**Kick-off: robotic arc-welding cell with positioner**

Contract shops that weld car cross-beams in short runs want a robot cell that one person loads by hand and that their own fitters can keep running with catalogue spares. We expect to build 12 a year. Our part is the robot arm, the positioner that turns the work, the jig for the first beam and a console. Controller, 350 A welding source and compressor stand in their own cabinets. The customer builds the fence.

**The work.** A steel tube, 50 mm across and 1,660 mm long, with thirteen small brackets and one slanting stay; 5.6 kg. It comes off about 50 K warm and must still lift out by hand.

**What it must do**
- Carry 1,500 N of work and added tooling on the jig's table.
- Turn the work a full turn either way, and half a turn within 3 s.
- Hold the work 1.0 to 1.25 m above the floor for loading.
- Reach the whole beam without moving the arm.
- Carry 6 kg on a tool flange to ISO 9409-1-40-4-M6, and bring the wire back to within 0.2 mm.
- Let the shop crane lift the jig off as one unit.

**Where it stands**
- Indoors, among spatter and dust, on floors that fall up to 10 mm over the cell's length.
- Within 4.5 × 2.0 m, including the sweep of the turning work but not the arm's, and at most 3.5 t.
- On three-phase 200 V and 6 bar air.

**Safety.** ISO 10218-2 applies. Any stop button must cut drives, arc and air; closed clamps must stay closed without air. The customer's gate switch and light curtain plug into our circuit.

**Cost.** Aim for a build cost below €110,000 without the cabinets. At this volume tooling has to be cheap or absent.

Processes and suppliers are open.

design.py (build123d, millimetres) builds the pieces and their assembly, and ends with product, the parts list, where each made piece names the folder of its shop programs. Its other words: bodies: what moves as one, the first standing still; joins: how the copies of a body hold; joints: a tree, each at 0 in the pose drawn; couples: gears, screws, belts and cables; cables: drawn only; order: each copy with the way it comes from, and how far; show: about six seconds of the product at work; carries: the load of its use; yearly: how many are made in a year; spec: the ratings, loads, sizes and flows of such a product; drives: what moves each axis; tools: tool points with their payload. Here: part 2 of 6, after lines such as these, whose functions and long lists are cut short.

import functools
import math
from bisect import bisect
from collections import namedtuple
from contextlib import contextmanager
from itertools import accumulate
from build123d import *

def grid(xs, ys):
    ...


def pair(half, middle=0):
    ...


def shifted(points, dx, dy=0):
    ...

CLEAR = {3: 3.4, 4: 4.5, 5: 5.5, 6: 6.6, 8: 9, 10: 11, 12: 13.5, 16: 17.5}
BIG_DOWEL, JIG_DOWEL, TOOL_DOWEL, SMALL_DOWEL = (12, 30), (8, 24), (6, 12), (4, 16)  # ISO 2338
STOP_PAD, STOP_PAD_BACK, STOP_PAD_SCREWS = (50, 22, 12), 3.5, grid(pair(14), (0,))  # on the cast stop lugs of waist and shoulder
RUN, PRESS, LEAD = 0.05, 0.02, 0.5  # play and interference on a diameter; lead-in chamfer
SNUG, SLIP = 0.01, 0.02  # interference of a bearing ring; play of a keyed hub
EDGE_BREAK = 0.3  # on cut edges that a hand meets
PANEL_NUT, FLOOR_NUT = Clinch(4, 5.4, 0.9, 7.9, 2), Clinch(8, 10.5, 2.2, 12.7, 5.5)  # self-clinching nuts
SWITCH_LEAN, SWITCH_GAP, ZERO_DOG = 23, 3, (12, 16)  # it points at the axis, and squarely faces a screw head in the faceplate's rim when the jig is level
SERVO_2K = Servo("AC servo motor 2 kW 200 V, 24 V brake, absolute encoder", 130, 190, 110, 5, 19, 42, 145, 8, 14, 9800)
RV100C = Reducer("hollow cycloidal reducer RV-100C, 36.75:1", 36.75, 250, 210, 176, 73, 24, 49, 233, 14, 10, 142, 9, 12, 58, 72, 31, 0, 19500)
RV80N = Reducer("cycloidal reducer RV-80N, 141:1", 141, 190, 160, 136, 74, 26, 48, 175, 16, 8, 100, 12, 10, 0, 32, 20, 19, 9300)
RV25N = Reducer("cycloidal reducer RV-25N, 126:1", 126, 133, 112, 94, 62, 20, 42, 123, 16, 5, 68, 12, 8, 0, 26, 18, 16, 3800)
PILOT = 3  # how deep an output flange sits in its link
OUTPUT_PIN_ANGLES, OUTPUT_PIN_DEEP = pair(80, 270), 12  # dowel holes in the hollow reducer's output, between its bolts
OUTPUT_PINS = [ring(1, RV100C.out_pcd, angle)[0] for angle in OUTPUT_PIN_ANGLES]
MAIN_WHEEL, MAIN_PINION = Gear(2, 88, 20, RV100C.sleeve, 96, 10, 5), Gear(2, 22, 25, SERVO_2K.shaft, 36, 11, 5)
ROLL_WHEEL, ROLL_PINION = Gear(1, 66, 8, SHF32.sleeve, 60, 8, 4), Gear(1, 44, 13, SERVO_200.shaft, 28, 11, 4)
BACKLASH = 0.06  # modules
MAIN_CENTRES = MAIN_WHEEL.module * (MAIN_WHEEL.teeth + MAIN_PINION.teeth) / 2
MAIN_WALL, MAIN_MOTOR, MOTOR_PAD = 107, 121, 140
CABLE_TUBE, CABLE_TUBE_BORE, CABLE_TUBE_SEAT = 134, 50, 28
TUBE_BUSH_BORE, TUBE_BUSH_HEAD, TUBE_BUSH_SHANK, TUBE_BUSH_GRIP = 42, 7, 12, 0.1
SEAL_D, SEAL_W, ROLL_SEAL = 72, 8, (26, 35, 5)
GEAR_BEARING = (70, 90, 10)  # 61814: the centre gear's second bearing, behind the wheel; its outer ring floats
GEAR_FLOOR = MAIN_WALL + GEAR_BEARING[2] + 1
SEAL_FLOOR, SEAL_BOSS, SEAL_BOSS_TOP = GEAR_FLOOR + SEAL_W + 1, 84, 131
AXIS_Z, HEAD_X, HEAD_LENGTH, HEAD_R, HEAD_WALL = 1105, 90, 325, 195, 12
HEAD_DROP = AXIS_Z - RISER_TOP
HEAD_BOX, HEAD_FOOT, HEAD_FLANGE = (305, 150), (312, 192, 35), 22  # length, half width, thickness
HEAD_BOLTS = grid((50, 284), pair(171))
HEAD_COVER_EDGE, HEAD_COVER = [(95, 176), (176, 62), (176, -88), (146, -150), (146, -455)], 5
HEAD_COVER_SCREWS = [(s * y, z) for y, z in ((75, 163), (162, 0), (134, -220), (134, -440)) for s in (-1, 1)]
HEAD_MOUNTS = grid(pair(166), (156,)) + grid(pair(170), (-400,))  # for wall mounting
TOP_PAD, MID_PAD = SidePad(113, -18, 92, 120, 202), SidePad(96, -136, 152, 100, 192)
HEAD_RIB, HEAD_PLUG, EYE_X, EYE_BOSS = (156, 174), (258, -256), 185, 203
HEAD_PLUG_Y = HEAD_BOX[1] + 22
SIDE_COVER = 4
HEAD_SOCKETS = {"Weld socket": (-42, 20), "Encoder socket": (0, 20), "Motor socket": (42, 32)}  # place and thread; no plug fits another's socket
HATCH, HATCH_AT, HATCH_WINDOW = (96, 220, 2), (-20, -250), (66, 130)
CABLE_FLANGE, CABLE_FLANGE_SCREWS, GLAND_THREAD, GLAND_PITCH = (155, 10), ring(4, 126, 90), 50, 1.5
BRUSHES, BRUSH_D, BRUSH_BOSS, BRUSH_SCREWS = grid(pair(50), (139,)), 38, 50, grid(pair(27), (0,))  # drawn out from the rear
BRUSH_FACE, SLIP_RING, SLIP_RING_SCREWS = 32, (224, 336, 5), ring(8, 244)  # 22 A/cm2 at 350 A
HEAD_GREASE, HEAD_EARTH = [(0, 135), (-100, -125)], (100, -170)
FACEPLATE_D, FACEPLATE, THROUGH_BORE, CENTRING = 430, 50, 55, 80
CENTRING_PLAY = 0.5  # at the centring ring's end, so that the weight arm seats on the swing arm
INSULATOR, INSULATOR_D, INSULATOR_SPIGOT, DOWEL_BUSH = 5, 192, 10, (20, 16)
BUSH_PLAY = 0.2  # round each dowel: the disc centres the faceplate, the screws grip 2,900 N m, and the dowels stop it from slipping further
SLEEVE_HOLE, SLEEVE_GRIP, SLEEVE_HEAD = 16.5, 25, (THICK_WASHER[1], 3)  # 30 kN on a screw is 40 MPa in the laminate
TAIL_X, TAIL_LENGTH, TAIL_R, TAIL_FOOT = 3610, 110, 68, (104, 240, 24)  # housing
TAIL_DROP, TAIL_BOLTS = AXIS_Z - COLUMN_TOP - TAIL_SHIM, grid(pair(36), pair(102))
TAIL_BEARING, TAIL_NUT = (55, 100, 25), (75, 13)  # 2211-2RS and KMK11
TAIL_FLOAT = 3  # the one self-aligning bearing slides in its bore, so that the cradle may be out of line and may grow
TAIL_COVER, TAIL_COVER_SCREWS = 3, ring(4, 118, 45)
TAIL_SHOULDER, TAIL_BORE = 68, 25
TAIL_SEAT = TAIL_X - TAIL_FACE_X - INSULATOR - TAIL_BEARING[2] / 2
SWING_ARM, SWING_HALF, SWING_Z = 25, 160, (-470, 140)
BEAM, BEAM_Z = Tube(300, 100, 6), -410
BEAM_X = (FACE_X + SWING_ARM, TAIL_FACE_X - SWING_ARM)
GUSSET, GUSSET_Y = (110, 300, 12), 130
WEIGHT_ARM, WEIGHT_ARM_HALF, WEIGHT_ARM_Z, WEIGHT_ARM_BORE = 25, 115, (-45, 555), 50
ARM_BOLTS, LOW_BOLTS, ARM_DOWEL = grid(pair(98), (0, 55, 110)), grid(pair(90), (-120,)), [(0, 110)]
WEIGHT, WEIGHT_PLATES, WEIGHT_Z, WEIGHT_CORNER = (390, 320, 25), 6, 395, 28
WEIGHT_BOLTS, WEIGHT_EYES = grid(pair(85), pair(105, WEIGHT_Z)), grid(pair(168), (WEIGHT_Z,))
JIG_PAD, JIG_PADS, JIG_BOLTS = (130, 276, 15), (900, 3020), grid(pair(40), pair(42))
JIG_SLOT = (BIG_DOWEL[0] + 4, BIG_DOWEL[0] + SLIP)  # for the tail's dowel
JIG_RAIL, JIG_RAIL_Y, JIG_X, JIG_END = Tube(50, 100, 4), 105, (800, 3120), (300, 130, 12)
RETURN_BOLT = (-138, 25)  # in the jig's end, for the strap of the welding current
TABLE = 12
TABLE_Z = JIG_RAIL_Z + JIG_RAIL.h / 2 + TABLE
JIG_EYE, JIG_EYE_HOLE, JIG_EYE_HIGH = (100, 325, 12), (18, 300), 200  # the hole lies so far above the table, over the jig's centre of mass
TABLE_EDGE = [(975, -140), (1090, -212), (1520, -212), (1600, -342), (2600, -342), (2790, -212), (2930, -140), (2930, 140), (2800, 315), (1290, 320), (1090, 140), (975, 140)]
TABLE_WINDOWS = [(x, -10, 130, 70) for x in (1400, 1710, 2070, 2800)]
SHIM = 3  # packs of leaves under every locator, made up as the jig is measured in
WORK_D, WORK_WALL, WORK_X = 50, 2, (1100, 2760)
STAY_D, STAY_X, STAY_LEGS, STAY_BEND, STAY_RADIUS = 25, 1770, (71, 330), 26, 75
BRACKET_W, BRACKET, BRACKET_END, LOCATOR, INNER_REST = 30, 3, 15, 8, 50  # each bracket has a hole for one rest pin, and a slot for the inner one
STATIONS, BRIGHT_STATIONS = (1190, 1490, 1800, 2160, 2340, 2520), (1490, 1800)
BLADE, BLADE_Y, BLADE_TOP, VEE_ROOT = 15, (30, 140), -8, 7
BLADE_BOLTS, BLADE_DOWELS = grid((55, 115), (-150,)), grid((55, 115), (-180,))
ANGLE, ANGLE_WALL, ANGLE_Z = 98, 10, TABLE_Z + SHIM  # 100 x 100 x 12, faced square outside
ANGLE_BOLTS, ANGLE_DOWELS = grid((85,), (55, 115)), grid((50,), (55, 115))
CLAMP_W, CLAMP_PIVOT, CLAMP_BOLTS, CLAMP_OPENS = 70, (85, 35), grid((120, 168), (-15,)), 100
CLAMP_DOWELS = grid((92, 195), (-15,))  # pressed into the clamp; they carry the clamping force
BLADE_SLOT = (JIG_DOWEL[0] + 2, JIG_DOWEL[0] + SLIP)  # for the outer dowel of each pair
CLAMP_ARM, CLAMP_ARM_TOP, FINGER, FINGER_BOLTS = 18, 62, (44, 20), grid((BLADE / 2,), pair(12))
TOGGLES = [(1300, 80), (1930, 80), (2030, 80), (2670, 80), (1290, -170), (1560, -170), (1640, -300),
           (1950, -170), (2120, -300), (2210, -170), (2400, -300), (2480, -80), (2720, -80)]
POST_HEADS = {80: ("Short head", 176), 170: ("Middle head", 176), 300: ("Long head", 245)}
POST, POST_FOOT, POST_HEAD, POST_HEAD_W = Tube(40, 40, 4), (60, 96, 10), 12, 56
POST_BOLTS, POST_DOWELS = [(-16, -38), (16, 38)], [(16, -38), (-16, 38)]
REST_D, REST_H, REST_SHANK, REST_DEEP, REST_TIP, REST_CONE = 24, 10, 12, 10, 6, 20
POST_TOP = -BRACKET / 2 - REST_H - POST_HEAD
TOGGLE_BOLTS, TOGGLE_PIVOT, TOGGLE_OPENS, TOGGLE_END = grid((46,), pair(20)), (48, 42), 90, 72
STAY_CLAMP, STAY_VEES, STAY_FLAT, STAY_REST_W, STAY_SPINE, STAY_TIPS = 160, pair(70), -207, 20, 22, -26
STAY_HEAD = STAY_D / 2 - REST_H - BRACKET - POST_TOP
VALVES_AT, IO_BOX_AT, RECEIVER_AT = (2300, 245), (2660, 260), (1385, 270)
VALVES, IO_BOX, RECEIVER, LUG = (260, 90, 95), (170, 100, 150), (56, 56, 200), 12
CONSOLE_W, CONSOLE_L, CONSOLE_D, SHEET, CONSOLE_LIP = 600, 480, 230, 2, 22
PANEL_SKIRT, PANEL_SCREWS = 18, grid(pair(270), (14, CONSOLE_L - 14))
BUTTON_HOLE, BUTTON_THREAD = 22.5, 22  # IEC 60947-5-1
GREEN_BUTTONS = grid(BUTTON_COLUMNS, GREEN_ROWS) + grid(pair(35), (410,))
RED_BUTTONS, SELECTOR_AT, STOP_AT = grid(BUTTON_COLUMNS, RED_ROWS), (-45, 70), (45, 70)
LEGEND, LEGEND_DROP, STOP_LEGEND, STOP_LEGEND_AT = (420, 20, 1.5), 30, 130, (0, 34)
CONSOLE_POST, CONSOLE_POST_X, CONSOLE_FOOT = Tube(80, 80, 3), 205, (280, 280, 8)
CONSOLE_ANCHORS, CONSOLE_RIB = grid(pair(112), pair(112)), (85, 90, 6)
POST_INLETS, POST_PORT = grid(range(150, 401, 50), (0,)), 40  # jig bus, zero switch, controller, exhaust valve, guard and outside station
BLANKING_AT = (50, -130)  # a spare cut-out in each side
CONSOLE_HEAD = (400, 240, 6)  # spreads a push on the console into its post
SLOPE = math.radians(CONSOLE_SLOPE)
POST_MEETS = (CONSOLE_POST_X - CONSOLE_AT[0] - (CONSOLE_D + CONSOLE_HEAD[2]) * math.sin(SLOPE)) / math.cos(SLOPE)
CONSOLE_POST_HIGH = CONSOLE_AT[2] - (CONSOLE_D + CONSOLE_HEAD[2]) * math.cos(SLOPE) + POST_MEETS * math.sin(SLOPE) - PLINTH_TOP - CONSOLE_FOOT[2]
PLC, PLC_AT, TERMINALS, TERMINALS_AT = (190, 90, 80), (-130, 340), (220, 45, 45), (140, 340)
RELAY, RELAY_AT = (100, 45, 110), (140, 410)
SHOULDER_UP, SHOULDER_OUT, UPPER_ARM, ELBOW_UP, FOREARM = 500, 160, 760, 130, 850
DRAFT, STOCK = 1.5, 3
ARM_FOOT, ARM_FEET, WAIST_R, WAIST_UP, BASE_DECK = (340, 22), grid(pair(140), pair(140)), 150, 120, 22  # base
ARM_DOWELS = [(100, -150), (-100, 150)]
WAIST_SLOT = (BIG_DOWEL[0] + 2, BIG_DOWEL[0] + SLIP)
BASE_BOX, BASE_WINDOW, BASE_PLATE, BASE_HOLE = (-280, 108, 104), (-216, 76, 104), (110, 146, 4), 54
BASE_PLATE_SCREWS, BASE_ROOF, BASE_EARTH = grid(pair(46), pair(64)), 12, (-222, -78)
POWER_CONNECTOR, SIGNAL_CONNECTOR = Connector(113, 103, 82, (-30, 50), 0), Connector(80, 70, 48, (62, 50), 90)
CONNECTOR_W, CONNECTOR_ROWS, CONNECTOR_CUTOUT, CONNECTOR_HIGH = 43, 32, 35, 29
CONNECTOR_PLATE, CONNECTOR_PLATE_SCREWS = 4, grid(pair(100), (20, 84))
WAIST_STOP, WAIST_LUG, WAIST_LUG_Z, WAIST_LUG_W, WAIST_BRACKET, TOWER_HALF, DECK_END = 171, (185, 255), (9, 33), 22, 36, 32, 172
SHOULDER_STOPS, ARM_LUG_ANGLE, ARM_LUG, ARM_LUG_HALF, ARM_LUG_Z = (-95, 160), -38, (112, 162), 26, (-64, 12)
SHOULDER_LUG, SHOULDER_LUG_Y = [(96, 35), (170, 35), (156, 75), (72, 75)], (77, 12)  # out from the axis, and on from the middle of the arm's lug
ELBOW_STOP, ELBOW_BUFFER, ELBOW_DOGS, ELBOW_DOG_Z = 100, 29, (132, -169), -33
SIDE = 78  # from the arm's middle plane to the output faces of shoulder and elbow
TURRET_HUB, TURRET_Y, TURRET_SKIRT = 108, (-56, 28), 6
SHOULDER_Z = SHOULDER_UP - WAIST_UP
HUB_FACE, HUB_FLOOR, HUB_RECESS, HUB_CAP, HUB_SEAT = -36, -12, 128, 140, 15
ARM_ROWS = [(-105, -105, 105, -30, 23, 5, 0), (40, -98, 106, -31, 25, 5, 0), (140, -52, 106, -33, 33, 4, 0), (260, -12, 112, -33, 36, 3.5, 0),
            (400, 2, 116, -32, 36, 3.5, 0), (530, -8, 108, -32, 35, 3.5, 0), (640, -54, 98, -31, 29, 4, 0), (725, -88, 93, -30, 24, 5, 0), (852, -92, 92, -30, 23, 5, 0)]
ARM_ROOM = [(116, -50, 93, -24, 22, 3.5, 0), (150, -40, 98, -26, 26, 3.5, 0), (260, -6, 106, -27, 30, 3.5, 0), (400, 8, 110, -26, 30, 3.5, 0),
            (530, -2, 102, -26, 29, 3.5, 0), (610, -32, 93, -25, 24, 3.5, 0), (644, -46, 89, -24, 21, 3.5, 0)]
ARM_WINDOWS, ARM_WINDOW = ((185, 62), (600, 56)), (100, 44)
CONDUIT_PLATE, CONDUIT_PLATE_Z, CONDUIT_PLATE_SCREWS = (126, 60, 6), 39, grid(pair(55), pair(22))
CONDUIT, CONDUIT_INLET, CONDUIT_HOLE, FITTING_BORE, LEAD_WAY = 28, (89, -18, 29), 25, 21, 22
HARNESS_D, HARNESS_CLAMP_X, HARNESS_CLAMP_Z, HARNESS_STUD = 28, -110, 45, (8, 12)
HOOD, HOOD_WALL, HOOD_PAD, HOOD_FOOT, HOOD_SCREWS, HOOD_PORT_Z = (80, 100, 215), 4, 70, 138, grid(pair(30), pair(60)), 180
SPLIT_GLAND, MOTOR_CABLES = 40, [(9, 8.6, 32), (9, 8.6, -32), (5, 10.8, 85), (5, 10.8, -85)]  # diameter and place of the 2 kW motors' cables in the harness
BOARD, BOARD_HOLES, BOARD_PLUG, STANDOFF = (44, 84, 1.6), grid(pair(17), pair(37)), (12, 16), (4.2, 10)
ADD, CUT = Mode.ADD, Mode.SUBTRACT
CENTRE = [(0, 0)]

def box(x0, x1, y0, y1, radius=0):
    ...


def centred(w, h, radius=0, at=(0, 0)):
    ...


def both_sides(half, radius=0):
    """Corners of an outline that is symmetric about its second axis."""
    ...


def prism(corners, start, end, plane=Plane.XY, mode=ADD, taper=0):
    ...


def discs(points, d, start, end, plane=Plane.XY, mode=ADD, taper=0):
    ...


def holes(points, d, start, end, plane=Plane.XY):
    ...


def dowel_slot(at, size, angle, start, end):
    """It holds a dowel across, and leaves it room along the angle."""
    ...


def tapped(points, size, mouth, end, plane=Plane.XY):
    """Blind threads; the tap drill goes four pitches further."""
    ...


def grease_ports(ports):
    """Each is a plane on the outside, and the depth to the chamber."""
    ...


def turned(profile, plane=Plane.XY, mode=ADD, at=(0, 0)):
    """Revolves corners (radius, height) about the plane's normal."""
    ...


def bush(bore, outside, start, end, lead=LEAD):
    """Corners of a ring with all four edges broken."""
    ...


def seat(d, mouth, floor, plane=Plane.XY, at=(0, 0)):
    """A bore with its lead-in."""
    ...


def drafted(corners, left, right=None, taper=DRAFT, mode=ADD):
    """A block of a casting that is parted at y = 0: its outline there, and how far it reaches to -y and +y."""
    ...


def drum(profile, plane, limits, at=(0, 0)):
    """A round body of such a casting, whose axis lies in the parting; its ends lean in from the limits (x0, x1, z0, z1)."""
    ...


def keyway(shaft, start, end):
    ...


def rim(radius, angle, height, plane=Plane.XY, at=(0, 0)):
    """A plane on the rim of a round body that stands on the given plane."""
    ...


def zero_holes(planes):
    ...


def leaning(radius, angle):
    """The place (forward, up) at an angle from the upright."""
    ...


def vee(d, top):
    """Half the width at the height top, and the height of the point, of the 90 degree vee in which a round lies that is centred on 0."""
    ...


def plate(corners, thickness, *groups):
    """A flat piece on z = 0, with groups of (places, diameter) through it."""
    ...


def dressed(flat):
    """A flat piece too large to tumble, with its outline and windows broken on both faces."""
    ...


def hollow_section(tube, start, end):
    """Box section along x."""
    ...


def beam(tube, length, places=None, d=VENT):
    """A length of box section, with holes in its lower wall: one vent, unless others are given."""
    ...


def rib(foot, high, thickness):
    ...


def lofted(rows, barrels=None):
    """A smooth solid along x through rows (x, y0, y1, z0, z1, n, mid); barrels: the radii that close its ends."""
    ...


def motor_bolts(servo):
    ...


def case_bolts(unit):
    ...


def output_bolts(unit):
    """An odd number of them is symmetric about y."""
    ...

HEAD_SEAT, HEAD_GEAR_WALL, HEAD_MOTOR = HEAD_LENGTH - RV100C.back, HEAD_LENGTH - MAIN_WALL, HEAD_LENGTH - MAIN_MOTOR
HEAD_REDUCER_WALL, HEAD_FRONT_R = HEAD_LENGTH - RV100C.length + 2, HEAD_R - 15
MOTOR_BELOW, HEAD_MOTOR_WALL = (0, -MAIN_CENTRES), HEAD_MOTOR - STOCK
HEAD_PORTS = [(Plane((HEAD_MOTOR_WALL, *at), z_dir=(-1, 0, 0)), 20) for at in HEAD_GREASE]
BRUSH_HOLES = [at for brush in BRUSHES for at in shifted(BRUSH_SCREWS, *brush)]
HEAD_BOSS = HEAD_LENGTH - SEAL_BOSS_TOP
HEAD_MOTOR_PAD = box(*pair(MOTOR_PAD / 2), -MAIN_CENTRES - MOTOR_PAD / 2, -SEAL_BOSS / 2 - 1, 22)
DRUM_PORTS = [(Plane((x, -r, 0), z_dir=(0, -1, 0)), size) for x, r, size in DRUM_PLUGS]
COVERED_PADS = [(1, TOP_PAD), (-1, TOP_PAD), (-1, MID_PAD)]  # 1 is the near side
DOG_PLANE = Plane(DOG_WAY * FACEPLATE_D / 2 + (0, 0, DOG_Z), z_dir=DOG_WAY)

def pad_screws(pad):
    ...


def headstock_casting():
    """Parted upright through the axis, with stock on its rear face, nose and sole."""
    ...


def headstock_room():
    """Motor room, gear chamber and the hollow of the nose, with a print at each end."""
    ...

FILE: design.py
def make_headstock_housing():
    with BuildPart() as part:
        add(headstock_casting())
        add(headstock_room(), mode=CUT)
        for start, end, plane in ((0, -20, Plane.YZ), (HEAD_LENGTH, HEAD_LENGTH + 20, Plane.YZ), (-HEAD_DROP, -HEAD_DROP - 20, Plane.XY), (EYE_BOSS, EYE_BOSS + 20, Plane.XY)):
            prism(centred(1200, 1200), start, end, plane, CUT)
        holes(HEAD_BOLTS, CLEAR[16], -HEAD_DROP, HEAD_FOOT[2] - HEAD_DROP + 5)
        for side in (1, -1):  # seats for the foot bolts
            for x, _ in HEAD_BOLTS[::2]:
                prism(box(*pair(22, x), HEAD_FOOT[2] - HEAD_DROP, HEAD_FOOT[2] - HEAD_DROP + 20, 8), side * 156, side * 200, Plane.XZ, CUT)
        # Reducer, bearing, seal, brushes and motor
        holes(CENTRE, 2 * HEAD_FRONT_R - 4, HEAD_SEAT + STOCK, HEAD_SEAT, Plane.YZ)
        seat(RV100C.body + RUN, HEAD_SEAT, HEAD_REDUCER_WALL, Plane.YZ)
        holes(case_bolts(RV100C), RV100C.screw, HEAD_SEAT, HEAD_REDUCER_WALL, Plane.YZ)
        seat(GEAR_BEARING[1] + SNUG, HEAD_GEAR_WALL, HEAD_LENGTH - GEAR_FLOOR, Plane.YZ)
        holes(CENTRE, SEAL_D, HEAD_GEAR_WALL, HEAD_LENGTH - SEAL_FLOOR, Plane.YZ)
        holes(CENTRE, RV100C.hollow + 4, HEAD_GEAR_WALL, HEAD_BOSS, Plane.YZ)
        holes(BRUSHES, BRUSH_D + 0.5, HEAD_SEAT, HEAD_MOTOR_WALL, Plane.YZ)
        tapped(BRUSH_HOLES + [HEAD_EARTH], 6, HEAD_MOTOR_WALL, HEAD_MOTOR_WALL + 11, Plane.YZ)
        grease_ports(HEAD_PORTS)
        prism(HEAD_MOTOR_PAD, HEAD_MOTOR - STOCK, HEAD_MOTOR, Plane.YZ, CUT)
        seat(SERVO_2K.spigot + RUN, HEAD_MOTOR, HEAD_GEAR_WALL, Plane.YZ, MOTOR_BELOW)
        holes(shifted(motor_bolts(SERVO_2K), *MOTOR_BELOW), SERVO_2K.screw, HEAD_MOTOR, HEAD_GEAR_WALL, Plane.YZ)
        # Covers, plugs and lifting eye
        tapped(HEAD_COVER_SCREWS, 5, 0, 11, Plane.YZ)
        holes(HEAD_MOUNTS, CLEAR[12], 0, HEAD_FLANGE + 4, Plane.YZ)
        for side, pad in COVERED_PADS:
            tapped(shifted(pad_screws(pad), pad.x, pad.z), 5, side * pad.y, side * (pad.y - 10), Plane.XZ)
        for x, thread in HEAD_SOCKETS.values():
            holes([(MID_PAD.x + x, MID_PAD.z)], thread + 4, -MID_PAD.y, -110, Plane.XZ)
        for side in (1, -1):
            holes([(TOP_PAD.x, TOP_PAD.z)], 24, side * TOP_PAD.y, side * 170, Plane.XZ)
            tapped([HEAD_PLUG], 12, side * HEAD_PLUG_Y, side * (HEAD_BOX[1] + 7), Plane.XZ)
        for plane, size in DRUM_PORTS:
            holes(CENTRE, size, 2, -HEAD_WALL - 1, plane)
        holes([(EYE_X, 0)], 16, EYE_BOSS, HEAD_R - HEAD_WALL - 2)
    return part.part


HATCH_SCREWS = grid(pair(HATCH[0] / 2 - 8), pair(HATCH[1] / 2 - 10))


def make_headstock_cover():
    with BuildPart() as part:
        prism(both_sides(HEAD_COVER_EDGE, 10), 0, HEAD_COVER)
        holes(HEAD_COVER_SCREWS, CLEAR[5], 0, HEAD_COVER)
        holes(CENTRE, THROUGH_BORE, 0, HEAD_COVER)
        holes(CABLE_FLANGE_SCREWS + shifted(HATCH_SCREWS, *HATCH_AT), 5, 0, HEAD_COVER)
        prism(centred(*HATCH_WINDOW, 6, HATCH_AT), 0, HEAD_COVER, mode=CUT)
    return dressed(part.part)


def make_battery_hatch():
    return plate(centred(*HATCH[:2], 5), HATCH[2], (HATCH_SCREWS, CLEAR[5]), (BOARD_HOLES, STANDOFF[0]))


def side_cover(pad, *groups):
    return plate(centred(pad.w - 6, pad.h - 6, 6), SIDE_COVER, (pad_screws(pad), CLEAR[5]), *groups)


def make_inspection_cover():
    return side_cover(TOP_PAD)


def make_socket_plate():
    return side_cover(MID_PAD, *[([(x, 0)], thread) for x, thread in HEAD_SOCKETS.values()])


def make_cable_flange():
    d, thick = CABLE_FLANGE
    with BuildPart() as part:
        turned(bush(GLAND_THREAD, d, 0, thick, 1))
        holes(CABLE_FLANGE_SCREWS, CLEAR[5], 0, thick)
    return part.part


SLEEVE_SEAT = SLEEVE_HEAD[0] + 3


def make_faceplate():
    r = FACEPLATE_D / 2
    with BuildPart() as part:
        turned([(0, 0), (r, 0), (r, FACEPLATE - 2), (r - 2, FACEPLATE), (0, FACEPLATE)])
        seat(CENTRING, FACEPLATE, 0)  # H7, for the insulator's spigot and the centring ring
        holes(output_bolts(RV100C), SLEEVE_HOLE, 0, FACEPLATE)
        holes(output_bolts(RV100C), SLEEVE_SEAT, FACEPLATE, SLEEVE_GRIP)
        holes(OUTPUT_PINS, DOWEL_BUSH[0], 0, DOWEL_BUSH[1] + 1)
        tapped(ARM_BOLTS + LOW_BOLTS, 16, FACEPLATE, FACEPLATE - 30)
        tapped(SLIP_RING_SCREWS, 5, 0, 10)
        tapped(CENTRE, ZERO_DOG[0], 0, -20, DOG_PLANE)
    return part.part


def make_slip_ring():
    """The brushes run on its upper face, outside the screws."""
    bore, outside, thick = SLIP_RING
    with BuildPart() as part:
        add(make_ring(bore, outside, thick))
        for at in SLIP_RING_SCREWS:  # countersunk for ISO 10642 M5
            turned([(0, 0), (CLEAR[5] / 2, 0), (CLEAR[5] / 2, thick - 2.85), (5.6, thick), (0, thick)], mode=CUT, at=at)
    return part.part


def make_centring_ring():
    with BuildPart() as part:
        turned(bush(THROUGH_BORE, CENTRING - RUN, 0, FACEPLATE - INSULATOR_SPIGOT + SWING_ARM - CENTRING_PLAY, 1))
    return part.part


def make_insulating_disc():
    """Its rim sits over the reducer's output or the tail shaft's flange, and its spigot centres what is bolted on."""
    bore, recess, outside, spigot = (d / 2 for d in (THROUGH_BORE, RV100C.out + 2 * RUN, INSULATOR_D, CENTRING - SLIP))
    top = INSULATOR + INSULATOR_SPIGOT
    with BuildPart() as part:
        turned([(bore, 0), (recess, 0), (recess, LEAD - PILOT), (recess + LEAD, -PILOT), (outside, -PILOT), (outside, INSULATOR), (spigot, INSULATOR),
                (spigot, top - 1), (spigot - 1, top), (bore, top)])
        holes(output_bolts(RV100C) + OUTPUT_PINS, CLEAR[12], 0, INSULATOR)
    return part.part


def make_dowel_bush():
    """Insulates a dowel of the reducer's output in the faceplate."""
    with BuildPart() as part:
        turned(bush(BIG_DOWEL[0] + BUSH_PLAY, DOWEL_BUSH[0] + 3 * PRESS, 0, DOWEL_BUSH[1]))
    return part.part


def make_bolt_sleeve():
    (d, thick), shank, bore = SLEEVE_HEAD, SLEEVE_HOLE / 2 - 0.1, 12.5 / 2
    with BuildPart() as part:
        turned([(bore, 1 - SLEEVE_GRIP), (shank - LEAD, 1 - SLEEVE_GRIP), (shank, 1 + LEAD - SLEEVE_GRIP), (shank, 0), (d / 2, 0), (d / 2, thick), (bore, thick)])
    return part.part


CABLE_TUBE_ROUNDS = [(RV100C.hollow, -CABLE_TUBE, -CABLE_TUBE_SEAT), (RV100C.hollow + 4 + 3 * PRESS, -CABLE_TUBE_SEAT, 0)]


def cable_tube_profile(stock=0):
    (r, head), lead = [d / 2 for d, *_ in CABLE_TUBE_ROUNDS], LEAD + stock
    bore = CABLE_TUBE_BORE / 2
    return [(bore, 1 - CABLE_TUBE), (bore + 1, -CABLE_TUBE), (r - 1, -CABLE_TUBE), (r + stock, 2 * (1 + stock) - CABLE_TUBE), (r + stock, -CABLE_TUBE_SEAT),
            (head - LEAD, -CABLE_TUBE_SEAT), (head + stock, lead - CABLE_TUBE_SEAT), (head + stock, 0), (bore + 1, 0), (bore, -1)]


def make_cable_tube():
    """It keeps the cables off the fast centre gear. Its head is shut in by what is bolted to the reducer's output."""
    with BuildPart() as part:
        turned(cable_tube_profile())
    return part.part


def make_tube_bush():
    """A bell mouth for the cable tube's free end, where the cables bend and turn."""
    bore, shank, head = TUBE_BUSH_BORE / 2, (CABLE_TUBE_BORE + TUBE_BUSH_GRIP) / 2, RV100C.hollow / 2
    with BuildPart() as part:
        turned([(bore, -TUBE_BUSH_SHANK, 1), (shank - LEAD, -TUBE_BUSH_SHANK), (shank, LEAD - TUBE_BUSH_SHANK), (shank, 0), (head, 0), (head, TUBE_BUSH_HEAD, 1),
                (bore, TUBE_BUSH_HEAD, 6)])
    return part.part


def set_screw_z(gear):
    return gear.width + gear.hub_length / 2


def spur_gear(gear):
    """Involute teeth, 20 degrees, the first on +x over the keyway; a set screw in the hub bears on the key."""
    m, z, angle = gear.module, gear.teeth, math.radians(20)
    pitch, involute = m * z / 2, lambda a: math.tan(a) - a
    base, root, tip = pitch * math.cos(angle), pitch - 1.25 * m, pitch + m
    half = lambda r: (math.pi / 2 - BACKLASH) / z + involute(angle) - involute(math.acos(min(1, base / r)))
    polar = lambda r, a: (r * math.cos(a), r * math.sin(a))
    low, step = max(base, root), 2 * math.pi / z
    with BuildPart() as part:
        with BuildSketch():
            with BuildLine() as tooth:
                for way in (-1, 1):
                    ThreePointArc(*[polar(r, way * half(r)) for r in (low, (low + tip) / 2, tip)])
                    if low > root:
                        Line(polar(root, way * half(low)), polar(low, way * half(low)))
                Line(polar(tip, -half(tip)), polar(tip, half(tip)))
                Line(polar(root, half(low)), polar(root, step - half(low)))
            make_face([edge.rotate(Axis.Z, 360 * k / z) for k in range(z) for edge in tooth.edges()])
        extrude(amount=gear.width)
        discs(CENTRE, gear.hub, gear.width, gear.width + gear.hub_length)
        seat(gear.bore + SLIP, gear.width + gear.hub_length, 0)
        keyway(gear.bore, 0, gear.width + gear.hub_length)
        holes([(0, set_screw_z(gear))], gear.screw, 0, gear.hub, Plane.YZ)
    return part.part


def make_main_wheel():
    return spur_gear(MAIN_WHEEL)


def make_main_pinion():
    return spur_gear(MAIN_PINION)


def make_roll_wheel():
    return spur_gear(ROLL_WHEEL)


def make_roll_pinion():
    return spur_gear(ROLL_PINION)


@functools.cache
def tail_casting():
    half, (length, width, foot) = TAIL_LENGTH / 2, TAIL_FOOT
    with BuildPart() as part:
        drum(box(0, TAIL_R, *pair(TAIL_LENGTH)), Plane.YZ, (*pair(half + 4), *pair(TAIL_DROP)))
        drafted(box(-half + 8, half - 8, 10 - TAIL_DROP, -30, 8), 36)
        drafted(box(-10, 10, 10 - TAIL_DROP, -20, 4), TAIL_R + 8)
        drafted(box(*pair(length / 2), -TAIL_DROP - 4.6, foot - TAIL_DROP + 3.6, 5), width / 2, taper=1.1)
    return part.part


@functools.cache
def tail_room():
    with BuildPart() as part:
        discs(CENTRE, TAIL_BEARING[1] - 2 * STOCK, *pair(TAIL_LENGTH / 2 + 35), Plane.YZ)
    return part.part


def make_tail_housing():
    half = TAIL_LENGTH / 2
    with BuildPart() as part:
        add(tail_casting())
        add(tail_room(), mode=CUT)
        prism(centred(400, 400), -TAIL_DROP, -TAIL_DROP - 10, mode=CUT)
        for side in (1, -1):
            prism(centred(400, 400), side * half, side * (half + 10), Plane.YZ, CUT)
        seat(TAIL_BEARING[1] + SLIP, half, -TAIL_BEARING[2] / 2 - TAIL_FLOAT, Plane.YZ)
        tapped(TAIL_COVER_SCREWS, 5, half, half - 10, Plane.YZ)
        holes(TAIL_BOLTS, CLEAR[12], -TAIL_DROP, TAIL_FOOT[2] - TAIL_DROP)
        holes(TAIL_BOLTS, 22, TAIL_FOOT[2] - TAIL_DROP, TAIL_FOOT[2] - TAIL_DROP + 5)
    return part.part


TAIL_THREAD = TAIL_SEAT + TAIL_BEARING[2] - 1
TAIL_SHAFT = TAIL_THREAD + TAIL_NUT[1] + 7


def tail_shaft_profile(stock=0):
    r, flange = (TAIL_BEARING[0] + SNUG) / 2, RV100C.out / 2
    return [(TAIL_BORE / 2, 0), (flange - 1, 0), (flange, 1), (flange, SLEEVE_GRIP - 1), (flange - 1, SLEEVE_GRIP), (TAIL_SHOULDER / 2, SLEEVE_GRIP, 6),
            (TAIL_SHOULDER / 2, TAIL_SEAT), (r + stock, TAIL_SEAT), *[(r + stock, TAIL_THREAD - 1), (r, TAIL_THREAD)] * bool(stock),
            (r, TAIL_SHAFT - 1.5), (r - 1.5, TAIL_SHAFT), (TAIL_BORE / 2, TAIL_SHAFT)]


def make_tail_shaft():
    with BuildPart() as part:
        turned(tail_shaft_profile())
        holes(output_bolts(RV100C), SLEEVE_HOLE, 0, SLEEVE_GRIP)
    return part.part


def make_tail_cover():
    with BuildPart() as part:
        discs(CENTRE, 2 * TAIL_R, 0, TAIL_COVER)
        holes(TAIL_COVER_SCREWS, CLEAR[5], 0, TAIL_COVER)
    return part.part


# ======================================================================== cradle and jig
SWING_EDGE = [(-SWING_HALF, SWING_Z[0], 10), (SWING_HALF, SWING_Z[0], 10), (SWING_HALF, SWING_Z[1], 40), (-SWING_HALF, SWING_Z[1], 40)]


def make_head_swing_arm():
    return dressed(plate(SWING_EDGE, SWING_ARM, (ARM_BOLTS + LOW_BOLTS, CLEAR[16]), (ARM_DOWEL, 16), (CENTRE, CENTRING)))


def make_tail_swing_arm():
    return dressed(plate(SWING_EDGE, SWING_ARM, (ARM_BOLTS + ARM_DOWEL, 16), (output_bolts(RV100C), 12), (CENTRE, CENTRING)))


def make_cradle_beam():
    return beam(BEAM, BEAM_X[1] - BEAM_X[0])


def make_cradle_gusset():
    return rib(*GUSSET)


def make_cradle_pad():
    return plate(centred(*JIG_PAD[:2], 5), JIG_PAD[2], (JIG_BOLTS, 12), (CENTRE, BIG_DOWEL[0]))


def make_weight_arm():
    return dressed(plate(box(*pair(WEIGHT_ARM_HALF), *WEIGHT_ARM_Z, 15), WEIGHT_ARM, (ARM_BOLTS + WEIGHT_BOLTS, CLEAR[16]), (ARM_DOWEL, 16), (CENTRE, WEIGHT_ARM_BORE)))


def make_weight_plate():
    return dressed(plate(centred(*WEIGHT[:2], WEIGHT_CORNER, (0, WEIGHT_Z)), WEIGHT[2], (WEIGHT_BOLTS, CLEAR[16]), (WEIGHT_EYES, 14)))


def make_jig_foot():
    return plate(centred(*JIG_PAD[:2], 5), JIG_PAD[2], (JIG_BOLTS, CLEAR[12]), (CENTRE, BIG_DOWEL[0]))


def make_slotted_jig_foot():
    """The tail's dowel holds the jig only across: lengthwise it has 2 each way for the two weldments' pitches and for heat."""
    with BuildPart() as part:
        add(make_jig_foot())
        dowel_slot((0, 0), JIG_SLOT, 0, 0, JIG_PAD[2])
    return part.part


def make_jig_rail():
    return beam(JIG_RAIL, JIG_X[1] - JIG_X[0])


def make_jig_end():
    return plate(centred(*JIG_END[:2], 15), JIG_END[2], ([(0, 20)], 30), ([RETURN_BOLT], 10))


def make_lifting_eye():
    """Lapped on the outside of a jig rail; its hole takes the 16 pin of a shackle."""
    (foot, high, thick), (d, up) = JIG_EYE, JIG_EYE_HOLE
    return plate(both_sides([(foot / 2, 0), (foot / 4, high)], 20), thick, ([(0, up)], d))


def turned_by(points, angle, x, y):
    c, s = math.cos(math.radians(angle)), math.sin(math.radians(angle))
    return [(x + c * a - s * b, y + s * a + c * b) for a, b in points]


def lugs(size):
    """The two fixing holes of a bought box."""
    return grid(pair(size[0] / 2 + LUG / 2 + 1), (0,))


def stay_press():
    """Where the stay's toggle clamp presses."""
    c, s = math.cos(math.radians(STAY_BEND)), math.sin(math.radians(STAY_BEND))
    return STAY_X + STAY_RADIUS * (1 - c) + STAY_CLAMP * s, -STAY_LEGS[0] - STAY_RADIUS * s - STAY_CLAMP * c


# A hold's x runs from where its toggle presses toward the pivot; its post stands on that line.
Hold = namedtuple("Hold", "head at turn thick post post_turn")
HOLDS = [Hold(POST_HEADS[abs(y)][0], (x, y), math.copysign(90, y), POST_HEAD, POST_HEADS[abs(y)][1] - abs(y), 0) for x, y in TOGGLES]
HOLDS.append(Hold("Stay head", stay_press(), 180 + STAY_BEND, STAY_HEAD, (STAY_SPINE + TOGGLE_END) / 2, 90))
UPRIGHTS = [(0, x, 0) for x in STATIONS] + [(180, WORK_X[0], sum(BLADE_Y) / 2)]  # turn and place of the blades, and of the end stop


def table_holes(under_risers, under_posts):
    return ([p for upright in UPRIGHTS for p in turned_by(under_risers, *upright)]
            + [p for hold in HOLDS for p in turned_by(turned_by(under_posts, hold.post_turn, hold.post, 0), hold.turn, *hold.at)])


TABLE_DOWELS = table_holes(ANGLE_DOWELS, POST_DOWELS)


def make_jig_table():
    screws = [p for size, at in ((VALVES, VALVES_AT), (IO_BOX, IO_BOX_AT), (RECEIVER, RECEIVER_AT)) for p in shifted(lugs(size), *at)]
    with BuildPart() as part:
        prism([(*p, 20) for p in TABLE_EDGE], 0, TABLE)
        for x, y, length, width in TABLE_WINDOWS:
            prism(centred(length, width, 20, (x, y)), 0, TABLE, mode=CUT)
        holes(table_holes(ANGLE_BOLTS, []), 10, 0, TABLE)
        holes(table_holes([], POST_BOLTS), 8, 0, TABLE)
        holes(TABLE_DOWELS, JIG_DOWEL[0], 0, TABLE)
        holes(screws, 6, 0, TABLE)
    return dressed(part.part)


def make_blade_riser():
    with BuildPart() as part:
        prism([(0, 0), (ANGLE, 0), (ANGLE, ANGLE_WALL), (ANGLE_WALL, ANGLE_WALL), (ANGLE_WALL, ANGLE), (0, ANGLE)], -BLADE_Y[0], -BLADE_Y[1], Plane.XZ)
        for under, beside, d in ((ANGLE_BOLTS, BLADE_BOLTS, CLEAR[10]), (ANGLE_DOWELS, BLADE_DOWELS, JIG_DOWEL[0])):
            holes(shifted(under, -BLADE), d, 0, ANGLE_WALL)
            holes(shifted(beside, 0, -ANGLE_Z), d, 0, ANGLE_WALL, Plane.YZ)
    return part.part


def make_riser_shim():
    return plate(box(BLADE, BLADE + ANGLE, *BLADE_Y, 3), SHIM, (ANGLE_BOLTS + ANGLE_DOWELS, CLEAR[10]))


BLADE_FOOT = [(y, TABLE_Z + 8, 3) for y in BLADE_Y]


def blade_edge(stock=0):
    (half, point), (near, far) = vee(WORK_D - 2 * stock, BLADE_TOP), BLADE_Y
    return [*BLADE_FOOT, (far, -110, 20), (210, -50, 10), (210, 5, 5), (52, 5, 5), (44, BLADE_TOP, 5), (half, BLADE_TOP), (0, point, VEE_ROOT), (-half, BLADE_TOP),
            (-42, BLADE_TOP, 3), (-42, -50, 10), (near, -130, 20)]

def make_blade():
    """Carries the work in a 90 degree vee, and the power clamp beside it."""
    with BuildPart() as part:
        add(plate(blade_edge(), BLADE, (BLADE_BOLTS, 10), (CLAMP_BOLTS, CLEAR[8])))
        for inner, outer in (BLADE_DOWELS, CLAMP_DOWELS):
            holes([inner], JIG_DOWEL[0], 0, BLADE)
            dowel_slot(outer, BLADE_SLOT, 0, 0, BLADE)
    return part.part


def end_stop_edge():
    (near, far), (left, right) = BLADE_Y, pair(WORK_D / 2 + 5, sum(BLADE_Y) / 2)
    return [*BLADE_FOOT, (far, -110, 20), (right, WORK_D / 2, 5), (left, WORK_D / 2, 5), (near, -110, 20)]


def make_end_stop():
    """The tube is pushed against it before the clamps shut."""
    inner, outer = BLADE_DOWELS
    with BuildPart() as part:
        add(plate(end_stop_edge(), BLADE, (BLADE_BOLTS, 10), ([inner], JIG_DOWEL[0])))
        dowel_slot(outer, BLADE_SLOT, 0, 0, BLADE)
    return part.part


def make_clamp_finger():
    """Its flat face presses the tube into the vee."""
    with BuildPart() as part:
        prism(box(0, BLADE, *pair(FINGER[0] / 2)), 0, FINGER[1])
        tapped(FINGER_BOLTS, 6, FINGER[1], FINGER[1] - 13)
    return part.part


def make_finger_shim():
    """Made up so that the clamp locks with 0.3 of squeeze on the smallest tube."""
    return plate(box(0, BLADE, *pair(FINGER[0] / 2), 1), SHIM, (FINGER_BOLTS, CLEAR[6]))


def make_post_shim():
    return plate(centred(*POST_FOOT[:2], 5), SHIM, (POST_BOLTS + POST_DOWELS, CLEAR[8]))


def make_post_foot():
    return plate(centred(*POST_FOOT[:2], 5), POST_FOOT[2], (POST_BOLTS, CLEAR[8]), (POST_DOWELS, JIG_DOWEL[0]))


def make_clamp_post():
    return beam(POST, POST_TOP - TABLE_Z - SHIM - POST_FOOT[2])


def rests(reach):
    return [(0, 0), (INNER_REST - reach, 0)]


def post_head(reach):
    """Carries both rest pins of a bracket, and its toggle clamp."""
    end = max(TOGGLE_END, POST_HEADS[reach][1] - reach + POST.w / 2 + 6)
    return plate(box(INNER_REST - reach - 16, end, *pair(POST_HEAD_W / 2), 5), POST_HEAD, (rests(reach), REST_SHANK), (TOGGLE_BOLTS, 6))


def make_short_head():
    return post_head(min(POST_HEADS))


def make_middle_head():
    return post_head(sorted(POST_HEADS)[1])


def make_long_head():
    return post_head(max(POST_HEADS))


STAY_AXIS = -POST_TOP
STAY_STEP = box(STAY_TIPS - 10, STAY_SPINE - 10, *pair(STAY_REST_W, STAY_FLAT))


def stay_head_edge():
    """A spine with three fingers."""
    spans = [pair(STAY_REST_W / 2, y) for y in (STAY_FLAT, *STAY_VEES)]
    fingers = [p for low, high in spans for p in ((STAY_SPINE, low), (STAY_TIPS, low), (STAY_TIPS, high), (STAY_SPINE, high))]
    return [(*p, 3) for p in [(TOGGLE_END, spans[0][0]), *fingers[1:-1], (TOGGLE_END, spans[-1][1])]]


def make_stay_head():
    half, point = vee(STAY_D, STAY_HEAD - STAY_AXIS)
    with BuildPart() as part:
        prism(stay_head_edge(), 0, STAY_HEAD)
        prism([(-half, STAY_HEAD), (0, STAY_AXIS + point), (half, STAY_HEAD)], *pair(STAY_VEES[1] + STAY_REST_W), Plane.XZ, CUT)
        prism(STAY_STEP, STAY_AXIS - STAY_D / 2, STAY_HEAD, mode=CUT)
        tapped(TOGGLE_BOLTS, 6, STAY_HEAD, STAY_HEAD - 10)
    return part.part


def rest_pin_profile(shank, tip):
    return [(0, -REST_DEEP), (shank - LEAD, -REST_DEEP), (shank, LEAD - REST_DEEP), (shank, 0), (REST_D / 2, 0), (REST_D / 2, REST_H), (tip, REST_H),
            (tip - REST_TIP * math.tan(math.radians(REST_CONE)), REST_H + REST_TIP), (0, REST_H + REST_TIP)]


def make_rest_pin():
    """The bracket lies on its collar, located by the foot of a cone that is too steep to lock. The welded beam, 50 K warmer, is 0.43 longer
    toward each end: when the clamps open it rides up the outer cones, and is free after 0.8 of lift."""
    with BuildPart() as part:
        turned(rest_pin_profile(REST_SHANK / 2 + PRESS, LOCATOR / 2 - RUN))
    return part.part


# ======================================================================== console
CONSOLE_INSIDE = CONSOLE_W / 2 - SHEET
CONSOLE_MOUNTS = shifted(lugs(PLC), *PLC_AT) + shifted(lugs(TERMINALS), *TERMINALS_AT) + shifted(lugs(RELAY), *RELAY_AT)
PANEL_HOLES = GREEN_BUTTONS + RED_BUTTONS + [SELECTOR_AT, STOP_AT]


def make_console_body():
    t, length, deep, lip = SHEET, CONSOLE_L, -CONSOLE_D, CONSOLE_LIP
    outside = [(lip, 0), (0, 0, 2 * t), (0, deep, 2 * t), (length, deep, 2 * t), (length, 0, 2 * t), (length - lip, 0)]
    inside = [(length - lip, -t), (length - t, -t, t), (length - t, deep + t, t), (t, deep + t, t), (t, -t, t), (lip, -t)]
    with BuildPart() as part:
        prism(outside + inside, *pair(CONSOLE_INSIDE), Plane.YZ)
        holes(PANEL_SCREWS, PANEL_NUT.hole, 0, -t)
        holes(CONSOLE_MOUNTS, PANEL_NUT.hole, deep, deep + t)
        holes([(0, POST_MEETS)], POST_PORT, deep, deep + t)
    return part.part


def make_console_side():
    return dressed(plate(box(0, CONSOLE_L, -CONSOLE_D, 0, 2 * SHEET), SHEET, ([BLANKING_AT], BUTTON_HOLE)))


def make_console_panel():
    t, inside = SHEET, CONSOLE_W / 2 + SHEET
    with BuildPart() as part:
        prism([(-inside, -PANEL_SKIRT), (-inside, 0, t), (inside, 0, t), (inside, -PANEL_SKIRT), (inside + t, -PANEL_SKIRT), (inside + t, t, 2 * t),
               (-inside - t, t, 2 * t), (-inside - t, -PANEL_SKIRT)], 0, -CONSOLE_L, Plane.XZ)
        chamfer((part.faces().filter_by(Plane.XZ) + part.faces().group_by(Axis.Z)[0]).edges(), EDGE_BREAK)
        holes(PANEL_HOLES, BUTTON_HOLE, 0, t)
        holes(PANEL_SCREWS, CLEAR[4], 0, t)
    return part.part


def make_legend_strip():
    return plate(centred(*LEGEND[:2], 2), LEGEND[2])


def make_stop_legend():
    return plate(centred(STOP_LEGEND, LEGEND[1], 2), LEGEND[2])


def make_console_post():
    high, rise = CONSOLE_POST_HIGH, CONSOLE_POST.w * math.tan(SLOPE)
    with BuildPart() as part:
        hollow_section(CONSOLE_POST, 0, high + rise)
        prism([(high - rise, -CONSOLE_POST.w), (high + rise, CONSOLE_POST.w), (high + 2 * rise, CONSOLE_POST.w), (high + 2 * rise, -CONSOLE_POST.w)],
              *pair(CONSOLE_POST.h), mode=CUT)
        holes(POST_INLETS, 20, 0, CONSOLE_POST.h)
    return part.part


def make_console_head():
    return dressed(plate(centred(*CONSOLE_HEAD[:2], 10), CONSOLE_HEAD[2], (CENTRE, POST_PORT)))


def make_console_foot():
    return plate(centred(*CONSOLE_FOOT[:2], 10), CONSOLE_FOOT[2], (CONSOLE_ANCHORS, CLEAR[8]))


def make_console_rib():
    return rib(*CONSOLE_RIB)


# ======================================================================== arm
BASE_ZERO = [rim(WAIST_R, 90, WAIST_UP - 12)]
BASE_CEILING, BASE_LUG_TOP = WAIST_UP - BASE_DECK - STOCK, WAIST_UP + WAIST_LUG_Z[1] - 4


def base_lug():
    """A wedge, whose flanks the turret's pads meet flat."""
    slant = math.radians(180 - WAIST_STOP)
    half = [(r, r * math.tan(slant) - (WAIST_LUG_W / 2 + STOP_PAD[2]) / math.cos(slant)) for r in WAIST_LUG]
    return [(r, -y, 3) for r, y in half] + [(r, y, 3) for r, y in reversed(half)]


@functools.cache
def base_casting():
    """Parted at the sole. A tower in front carries the waist's stop lug."""
    (side, foot), (rear, half, high) = ARM_FOOT, BASE_BOX
    top = WAIST_UP + PILOT + STOCK
    with BuildPart() as part:
        prism(centred(side, side, 30), -STOCK, foot + 2, taper=2)
        turned([(0, -STOCK), (WAIST_R + 3, -STOCK), (WAIST_R - 1, top, 8), (0, top)])
        prism(box(rear - 6, -90, *pair(half + 3), 6), -STOCK, high + STOCK, taper=2)
        prism(box(WAIST_R - 20, WAIST_LUG[1] + 8, *pair(TOWER_HALF), 12), -STOCK, top, taper=DRAFT)
        prism(base_lug(), top, BASE_LUG_TOP, taper=DRAFT)
    return part.part


@functools.cache
def base_room():
    """Open below and behind, with a print there, in the cable hole and in the window."""
    (rear, half, high), deck = BASE_BOX, BASE_CEILING
    with BuildPart() as part:
        turned([(0, -40), (WAIST_R - 9, -40), (WAIST_R - 7, -STOCK), (WAIST_R - 11, deck, 8), (BASE_HOLE / 2 + 1, deck), (BASE_HOLE / 2 - 1, WAIST_UP + 35), (0, WAIST_UP + 35)])
        for end in (-40, high - BASE_ROOF):
            prism(box(rear - 35, -70, *pair(half - 16), 8), -STOCK, end, taper=2)
        prism(centred(BASE_WINDOW[1], BASE_WINDOW[2], 8, (BASE_WINDOW[0], 0)), high - BASE_ROOF, high + 30, taper=2)
    return part.part


def make_arm_base():
    (_, foot), (rear, half, high), deck, top = ARM_FOOT, BASE_BOX, WAIST_UP - BASE_DECK, WAIST_UP + PILOT
    with BuildPart() as part:
        add(base_casting())
        add(base_room(), mode=CUT)
        prism(centred(700, 700), 0, -10, mode=CUT)
        prism(box(-350, DECK_END, -350, 350), top, WAIST_UP + 20, mode=CUT)
        prism(box(rear - 20, -WAIST_R - 8, *pair(half + 20)), high, high + 10, mode=CUT)
        prism(centred(700, 700), rear, rear - 20, Plane.YZ, CUT)
        seat(RV100C.out + RUN, top, WAIST_UP)
        holes(output_bolts(RV100C), CLEAR[12], deck, WAIST_UP)
        holes(output_bolts(RV100C), 24, deck - STOCK, deck)
        dowel_slot(OUTPUT_PINS[1], WAIST_SLOT, OUTPUT_PIN_ANGLES[1], deck - STOCK, WAIST_UP)
        holes(ARM_FEET, CLEAR[16], 0, foot)
        holes(ARM_FEET, 30, foot, foot + 2)
        holes(ARM_DOWELS, BIG_DOWEL[0], 0, foot + 2)
        holes([BASE_EARTH], 6, high - BASE_ROOF, high)
        tapped(shifted(BASE_PLATE_SCREWS, BASE_WINDOW[0]), 5, high, high - 8)
        tapped(CONNECTOR_PLATE_SCREWS, 5, rear, rear + 10, Plane.YZ)
        tapped([(HARNESS_CLAMP_X, 0)], HARNESS_STUD[0], BASE_CEILING, BASE_CEILING + HARNESS_STUD[1] + 3)
        zero_holes(BASE_ZERO)
    return part.part


def make_base_plate():
    """Carries the battery board under it."""
    return plate(centred(*BASE_PLATE[:2], 8), BASE_PLATE[2], (BASE_PLATE_SCREWS, CLEAR[5]), (BOARD_HOLES, STANDOFF[0]))


def connector_screws(unit):
    return grid(pair(unit.pitch / 2), pair(CONNECTOR_ROWS / 2))


def make_connector_plate():
    _, half, high = BASE_BOX
    with BuildPart() as part:
        add(plate(box(*pair(half - 1), 1, high - 1, 5), CONNECTOR_PLATE, (CONNECTOR_PLATE_SCREWS, CLEAR[5])))
        for unit in (POWER_CONNECTOR, SIGNAL_CONNECTOR):
            cutout = turned_by(grid(pair(unit.cutout / 2), pair(CONNECTOR_CUTOUT / 2)), unit.turn, *unit.at)
            prism([(*cutout[k], 2) for k in (0, 1, 3, 2)], 0, CONNECTOR_PLATE, mode=CUT)
            holes(turned_by(connector_screws(unit), unit.turn, *unit.at), 4, 0, CONNECTOR_PLATE)
    return part.part


WAIST_MOTOR, SHOULDER_AT = (-MAIN_CENTRES, 0), (SHOULDER_OUT, SHOULDER_Z)
SHOULDER_SEAT = SIDE - RV80N.back
WAIST_PORTS = [(Plane((0, y, MAIN_MOTOR - 6)), 10) for y in pair(80)]
SHOULDER_PORTS = [(Plane(Vector(SHOULDER_OUT, 10, SHOULDER_Z) + way * (TURRET_HUB - 0.5), z_dir=way), 55) for way in (Vector(0, 0, 1), Vector(1, 0, 0))]
WAIST_BOLTS = [(y, x) for x, y in case_bolts(RV100C)]
HOOD_Z = SEAL_BOSS_TOP + 0.5
TURRET_ZERO = [rim(WAIST_R, 90, 25), rim(TURRET_HUB, 180, 15, Plane.XZ, SHOULDER_AT)]


def shoulder_lug(stop):
    """Corners of the turret's lug at one end of the shoulder's range, and the plane of its pad, which leans with the draft."""
    (x, z), draft, y = leaning(1, stop + ARM_LUG_ANGLE), math.radians(DRAFT), SHOULDER_LUG_Y[0] - STOP_PAD[1] / 2 - 0.5
    centre, out, onward = Vector(SHOULDER_OUT, 0, SHOULDER_Z), Vector(x, 0, z), Vector(z, 0, -x) * math.copysign(1, stop)
    corners = [centre + out * r + onward * t for r, t in SHOULDER_LUG]
    middle = centre + out * sum(ARM_LUG) / 2 + onward * (SHOULDER_LUG[0][1] + y * math.tan(draft)) - (0, y, 0)
    return [(at.X, at.Z, 5) for at in corners], Plane(middle, x_dir=out, z_dir=onward * -math.cos(draft) - (0, math.sin(draft), 0))


SHOULDER_PADS = [shoulder_lug(stop)[1] for stop in SHOULDER_STOPS]
WAIST_PADS = [Plane((-sum(WAIST_LUG) / 2, side * WAIST_LUG_W / 2, sum(WAIST_LUG_Z) / 2), x_dir=(1, 0, 0), z_dir=(0, side, 0)) for side in (1, -1)]


def hood_pad(mode=ADD):
    """The seal's boss, widened to carry the harness hood; the draft gives it a low roof."""
    drafted(box(-SEAL_BOSS / 2, SEAL_BOSS / 2 + 22, MAIN_WALL + 1, HOOD_Z), HOOD_PAD, mode=mode)


@functools.cache
def turret_casting():
    """Its origin is the waist's output face; it is parted upright through the waist axis."""
    (x, z), left, right = SHOULDER_AT, -TURRET_Y[0], TURRET_Y[1] + STOCK
    rear, front = 52, WAIST_R - 8
    with BuildPart() as part:
        drum([(0, -10), (WAIST_R, -10), (WAIST_R, MAIN_MOTOR - 12, 10), (0, MAIN_MOTOR + 1)], Plane.XY, (*pair(2 * WAIST_R), TURRET_SKIRT - 5, SHOULDER_Z))
        drafted(box(-MAIN_CENTRES - MOTOR_PAD / 2 - 3, -SEAL_BOSS / 2 + 12, RV100C.length - 9, MAIN_MOTOR + 4.5, 6), MOTOR_PAD / 2 + 2)
        (inner, outer), (low, high), root = WAIST_LUG, WAIST_LUG_Z, 12 - WAIST_R
        drafted([(root, high), (-outer - 4, high, 4), (-outer - 4, high + 24, 12), (2 - inner, MAIN_WALL + 5), (root, MAIN_WALL + 5)], WAIST_BRACKET)
        drafted(box(-outer, -inner, low, high + 8, 3), WAIST_LUG_W / 2)
        hood_pad()
        drafted([(rear - 8, 90), (front, 70), (front + 6, 130, 60), (x + TURRET_HUB - 12, z - 36), (x - TURRET_HUB + 6, z + 20), (rear, 150, 60)], left - 10, right - 4, 2)
        drafted([(rear - 4, 60), (front - 14, 60), (front - 14, 215, 20), (rear + 4, 215, 20)], 72, taper=9)
        turned([(0, -right), (TURRET_HUB - 1.5, -right), (TURRET_HUB, 0), (TURRET_HUB - 2, left, 5), (0, left)], Plane.XZ, at=SHOULDER_AT)
        pocket = [(rear + 24, 226, 8), (x + 4, 226, 8), (x + 24, 262, 8), (rear + 26, 272, 8)]
        prism(pocket, left, 8, Plane.XZ, CUT, 3)
        prism(pocket, -right, -8, Plane.XZ, CUT, 3)
        for stop in SHOULDER_STOPS:
            drafted(shoulder_lug(stop)[0], *SHOULDER_LUG_Y)
        turned([(0, -right), (SERVO_2K.spigot / 2 - STOCK, -right), (SERVO_2K.spigot / 2 - STOCK - 1, 0), (RV80N.body / 2 - STOCK - 1, 0), (RV80N.body / 2 - STOCK, SHOULDER_SEAT + STOCK),
                (RV80N.flange / 2 - 1, SHOULDER_SEAT + STOCK), (RV80N.flange / 2, left), (0, left)], Plane.XZ, CUT, SHOULDER_AT)
    return part.part


@functools.cache
def turret_room():
    """The reducer's pocket, the gear chamber and the hollow of the neck, with their print."""
    skirt, chamber = RV100C.flange / 2 + 5, RV100C.body / 2 - STOCK
    with BuildPart() as part:
        turned([(0, -45), (skirt, -45), (skirt, RV100C.back - STOCK), (chamber, RV100C.back - STOCK), (chamber, MAIN_WALL, 6), (0, MAIN_WALL)])
        prism(box(66, 94, MAIN_WALL - 10, 195, 6), *pair(38), Plane.XZ)
        prism([(70, 118, 6), (118, 118, 6), (166, 212, 6), (70, 212, 6)], -12, 32, Plane.XZ)
    return part.part


def make_turret():
    right = -TURRET_Y[1]
    with BuildPart() as part:
        add(turret_casting())
        add(turret_room(), mode=CUT)
        prism(centred(400, 400), TURRET_SKIRT, -10, mode=CUT)
        # Waist drive
        holes(CENTRE, RV100C.flange + 6, RV100C.back - STOCK, RV100C.back)
        seat(RV100C.body + RUN, RV100C.back, RV100C.length + 2)
        tapped(WAIST_BOLTS, RV100C.screw, RV100C.back, RV100C.back + 18)
        seat(GEAR_BEARING[1] + SNUG, MAIN_WALL, GEAR_FLOOR)
        holes(CENTRE, SEAL_D, MAIN_WALL, SEAL_FLOOR)
        holes(CENTRE, RV100C.hollow + 4, MAIN_WALL, SEAL_BOSS_TOP + 1)
        prism(box(-MAIN_CENTRES - MOTOR_PAD, -SEAL_BOSS / 2 - 1, *pair(MOTOR_PAD)), MAIN_MOTOR, MAIN_MOTOR + 10, mode=CUT)
        seat(SERVO_2K.spigot + RUN, MAIN_MOTOR, RV100C.length + 3, at=WAIST_MOTOR)
        holes(shifted(motor_bolts(SERVO_2K), *WAIST_MOTOR)[::3], SERVO_2K.screw, MAIN_MOTOR, MAIN_WALL - 2)
        tapped(shifted(motor_bolts(SERVO_2K), *WAIST_MOTOR)[1:3], SERVO_2K.screw, MAIN_MOTOR, MAIN_MOTOR - 14)
        # Shoulder drive
        holes([SHOULDER_AT], RV80N.flange + 4, -TURRET_Y[0], SHOULDER_SEAT, Plane.XZ)
        seat(RV80N.body + RUN, SHOULDER_SEAT, 0, Plane.XZ, SHOULDER_AT)
        tapped(shifted(case_bolts(RV80N), *SHOULDER_AT), RV80N.screw, SHOULDER_SEAT, SHOULDER_SEAT - 16, Plane.XZ)
        holes([SHOULDER_AT], 2 * TURRET_HUB + 4, right - STOCK, right, Plane.XZ)
        seat(SERVO_2K.spigot + RUN, right, 0, Plane.XZ, SHOULDER_AT)
        tapped(shifted(motor_bolts(SERVO_2K), *SHOULDER_AT), SERVO_2K.screw, right, right + 14, Plane.XZ)
        grease_ports(WAIST_PORTS + SHOULDER_PORTS)
        # Stop pads, hood and zero holes
        holes(STOP_PAD_SCREWS, 5, 0, -WAIST_LUG_W, WAIST_PADS[0])
        for plane in SHOULDER_PADS:
            tapped(STOP_PAD_SCREWS, 5, 0, -11, plane)
        tapped(HOOD_SCREWS, 5, HOOD_Z, HOOD_Z - 12)
        zero_holes(TURRET_ZERO)
    return part.part


def make_harness_hood():
    """It shuts the waist's cable tube against spatter, and carries the conduit's fitting and the gland of the motors' cables."""
    (length, width, top), wall, sole = HOOD, HOOD_WALL, HOOD_Z - 3
    with BuildPart() as part:
        prism(centred(length, width, 8), sole, top)
        fillet(part.faces().sort_by(Axis.Z)[-1].edges(), 6)
        prism(centred(length, 2 * HOOD_PAD - 4, 8), sole, HOOD_FOOT)
        prism(centred(length - 2 * wall, width - 2 * wall, 4), sole, top - wall, mode=CUT)
        hood_pad(CUT)
        holes(HOOD_SCREWS, CLEAR[5], sole, HOOD_FOOT)
        holes([(0, HOOD_PORT_Z)], CONDUIT_HOLE + 0.4, 0, width, Plane.XZ)
        holes([(0, HOOD_PORT_Z)], SPLIT_GLAND + 0.4, 0, -width, Plane.XZ)
    return part.part


HUBS = ((0, RV80N), (UPPER_ARM, RV25N))
ARM_DOGS = [(UPPER_ARM + up, -forward) for forward, up in (leaning(ELBOW_STOP, angle) for angle in ELBOW_DOGS)]
WINDOW_SCREWS = [at for window in ARM_WINDOWS for at in shifted(CONDUIT_PLATE_SCREWS, *window)]
ARM_ZERO = [rim(row[2], 90, 0, at=(x, 0)) for (x, _), row in zip(HUBS, (ARM_ROWS[0], ARM_ROWS[-1]))]


@functools.cache
def upper_arm_casting():
    """Along x from the shoulder axis, bowed backward; +z is its outer side."""
    with BuildPart() as part:
        add(lofted(ARM_ROWS, (-ARM_ROWS[0][0], ARM_ROWS[-1][0] - UPPER_ARM)))
        for x, unit in HUBS:
            pad, face = unit.out / 2 + 9, HUB_FACE - PILOT - STOCK
            turned([(0, face), (pad, face), (pad + 3, -16), (0, -16)], at=(x, 0))
            turned([(0, 1), (HUB_RECESS / 2 - 4, 1, 4), (HUB_RECESS / 2 - 2, 40), (0, 40)], mode=CUT, at=(x, 0))
        for at in ARM_DOGS:
            turned([(0, ELBOW_DOG_Z - STOCK), (16, ELBOW_DOG_Z - STOCK), (18, 0), (17.5, 12, 4), (0, 12)], at=at)
        lug = turned_by([corner[:2] for corner in box(*ARM_LUG, *pair(ARM_LUG_HALF))], -ARM_LUG_ANGLE, 0, 0)
        for end in ARM_LUG_Z:
            prism([(*at, 5) for at in lug], 0, end, taper=DRAFT)
        for at in ARM_WINDOWS:
            prism(centred(CONDUIT_PLATE[0] + 6, CONDUIT_PLATE[1] + 6, 11, at), 14, CONDUIT_PLATE_Z + STOCK, taper=3)
    return part.part


@functools.cache
def upper_arm_room():
    """The cable way, with a print through each window."""
    with BuildPart() as part:
        add(lofted(ARM_ROOM))
        for at in ARM_WINDOWS:
            prism(centred(*ARM_WINDOW, 18, at), 5, 60, taper=3)
    return part.part
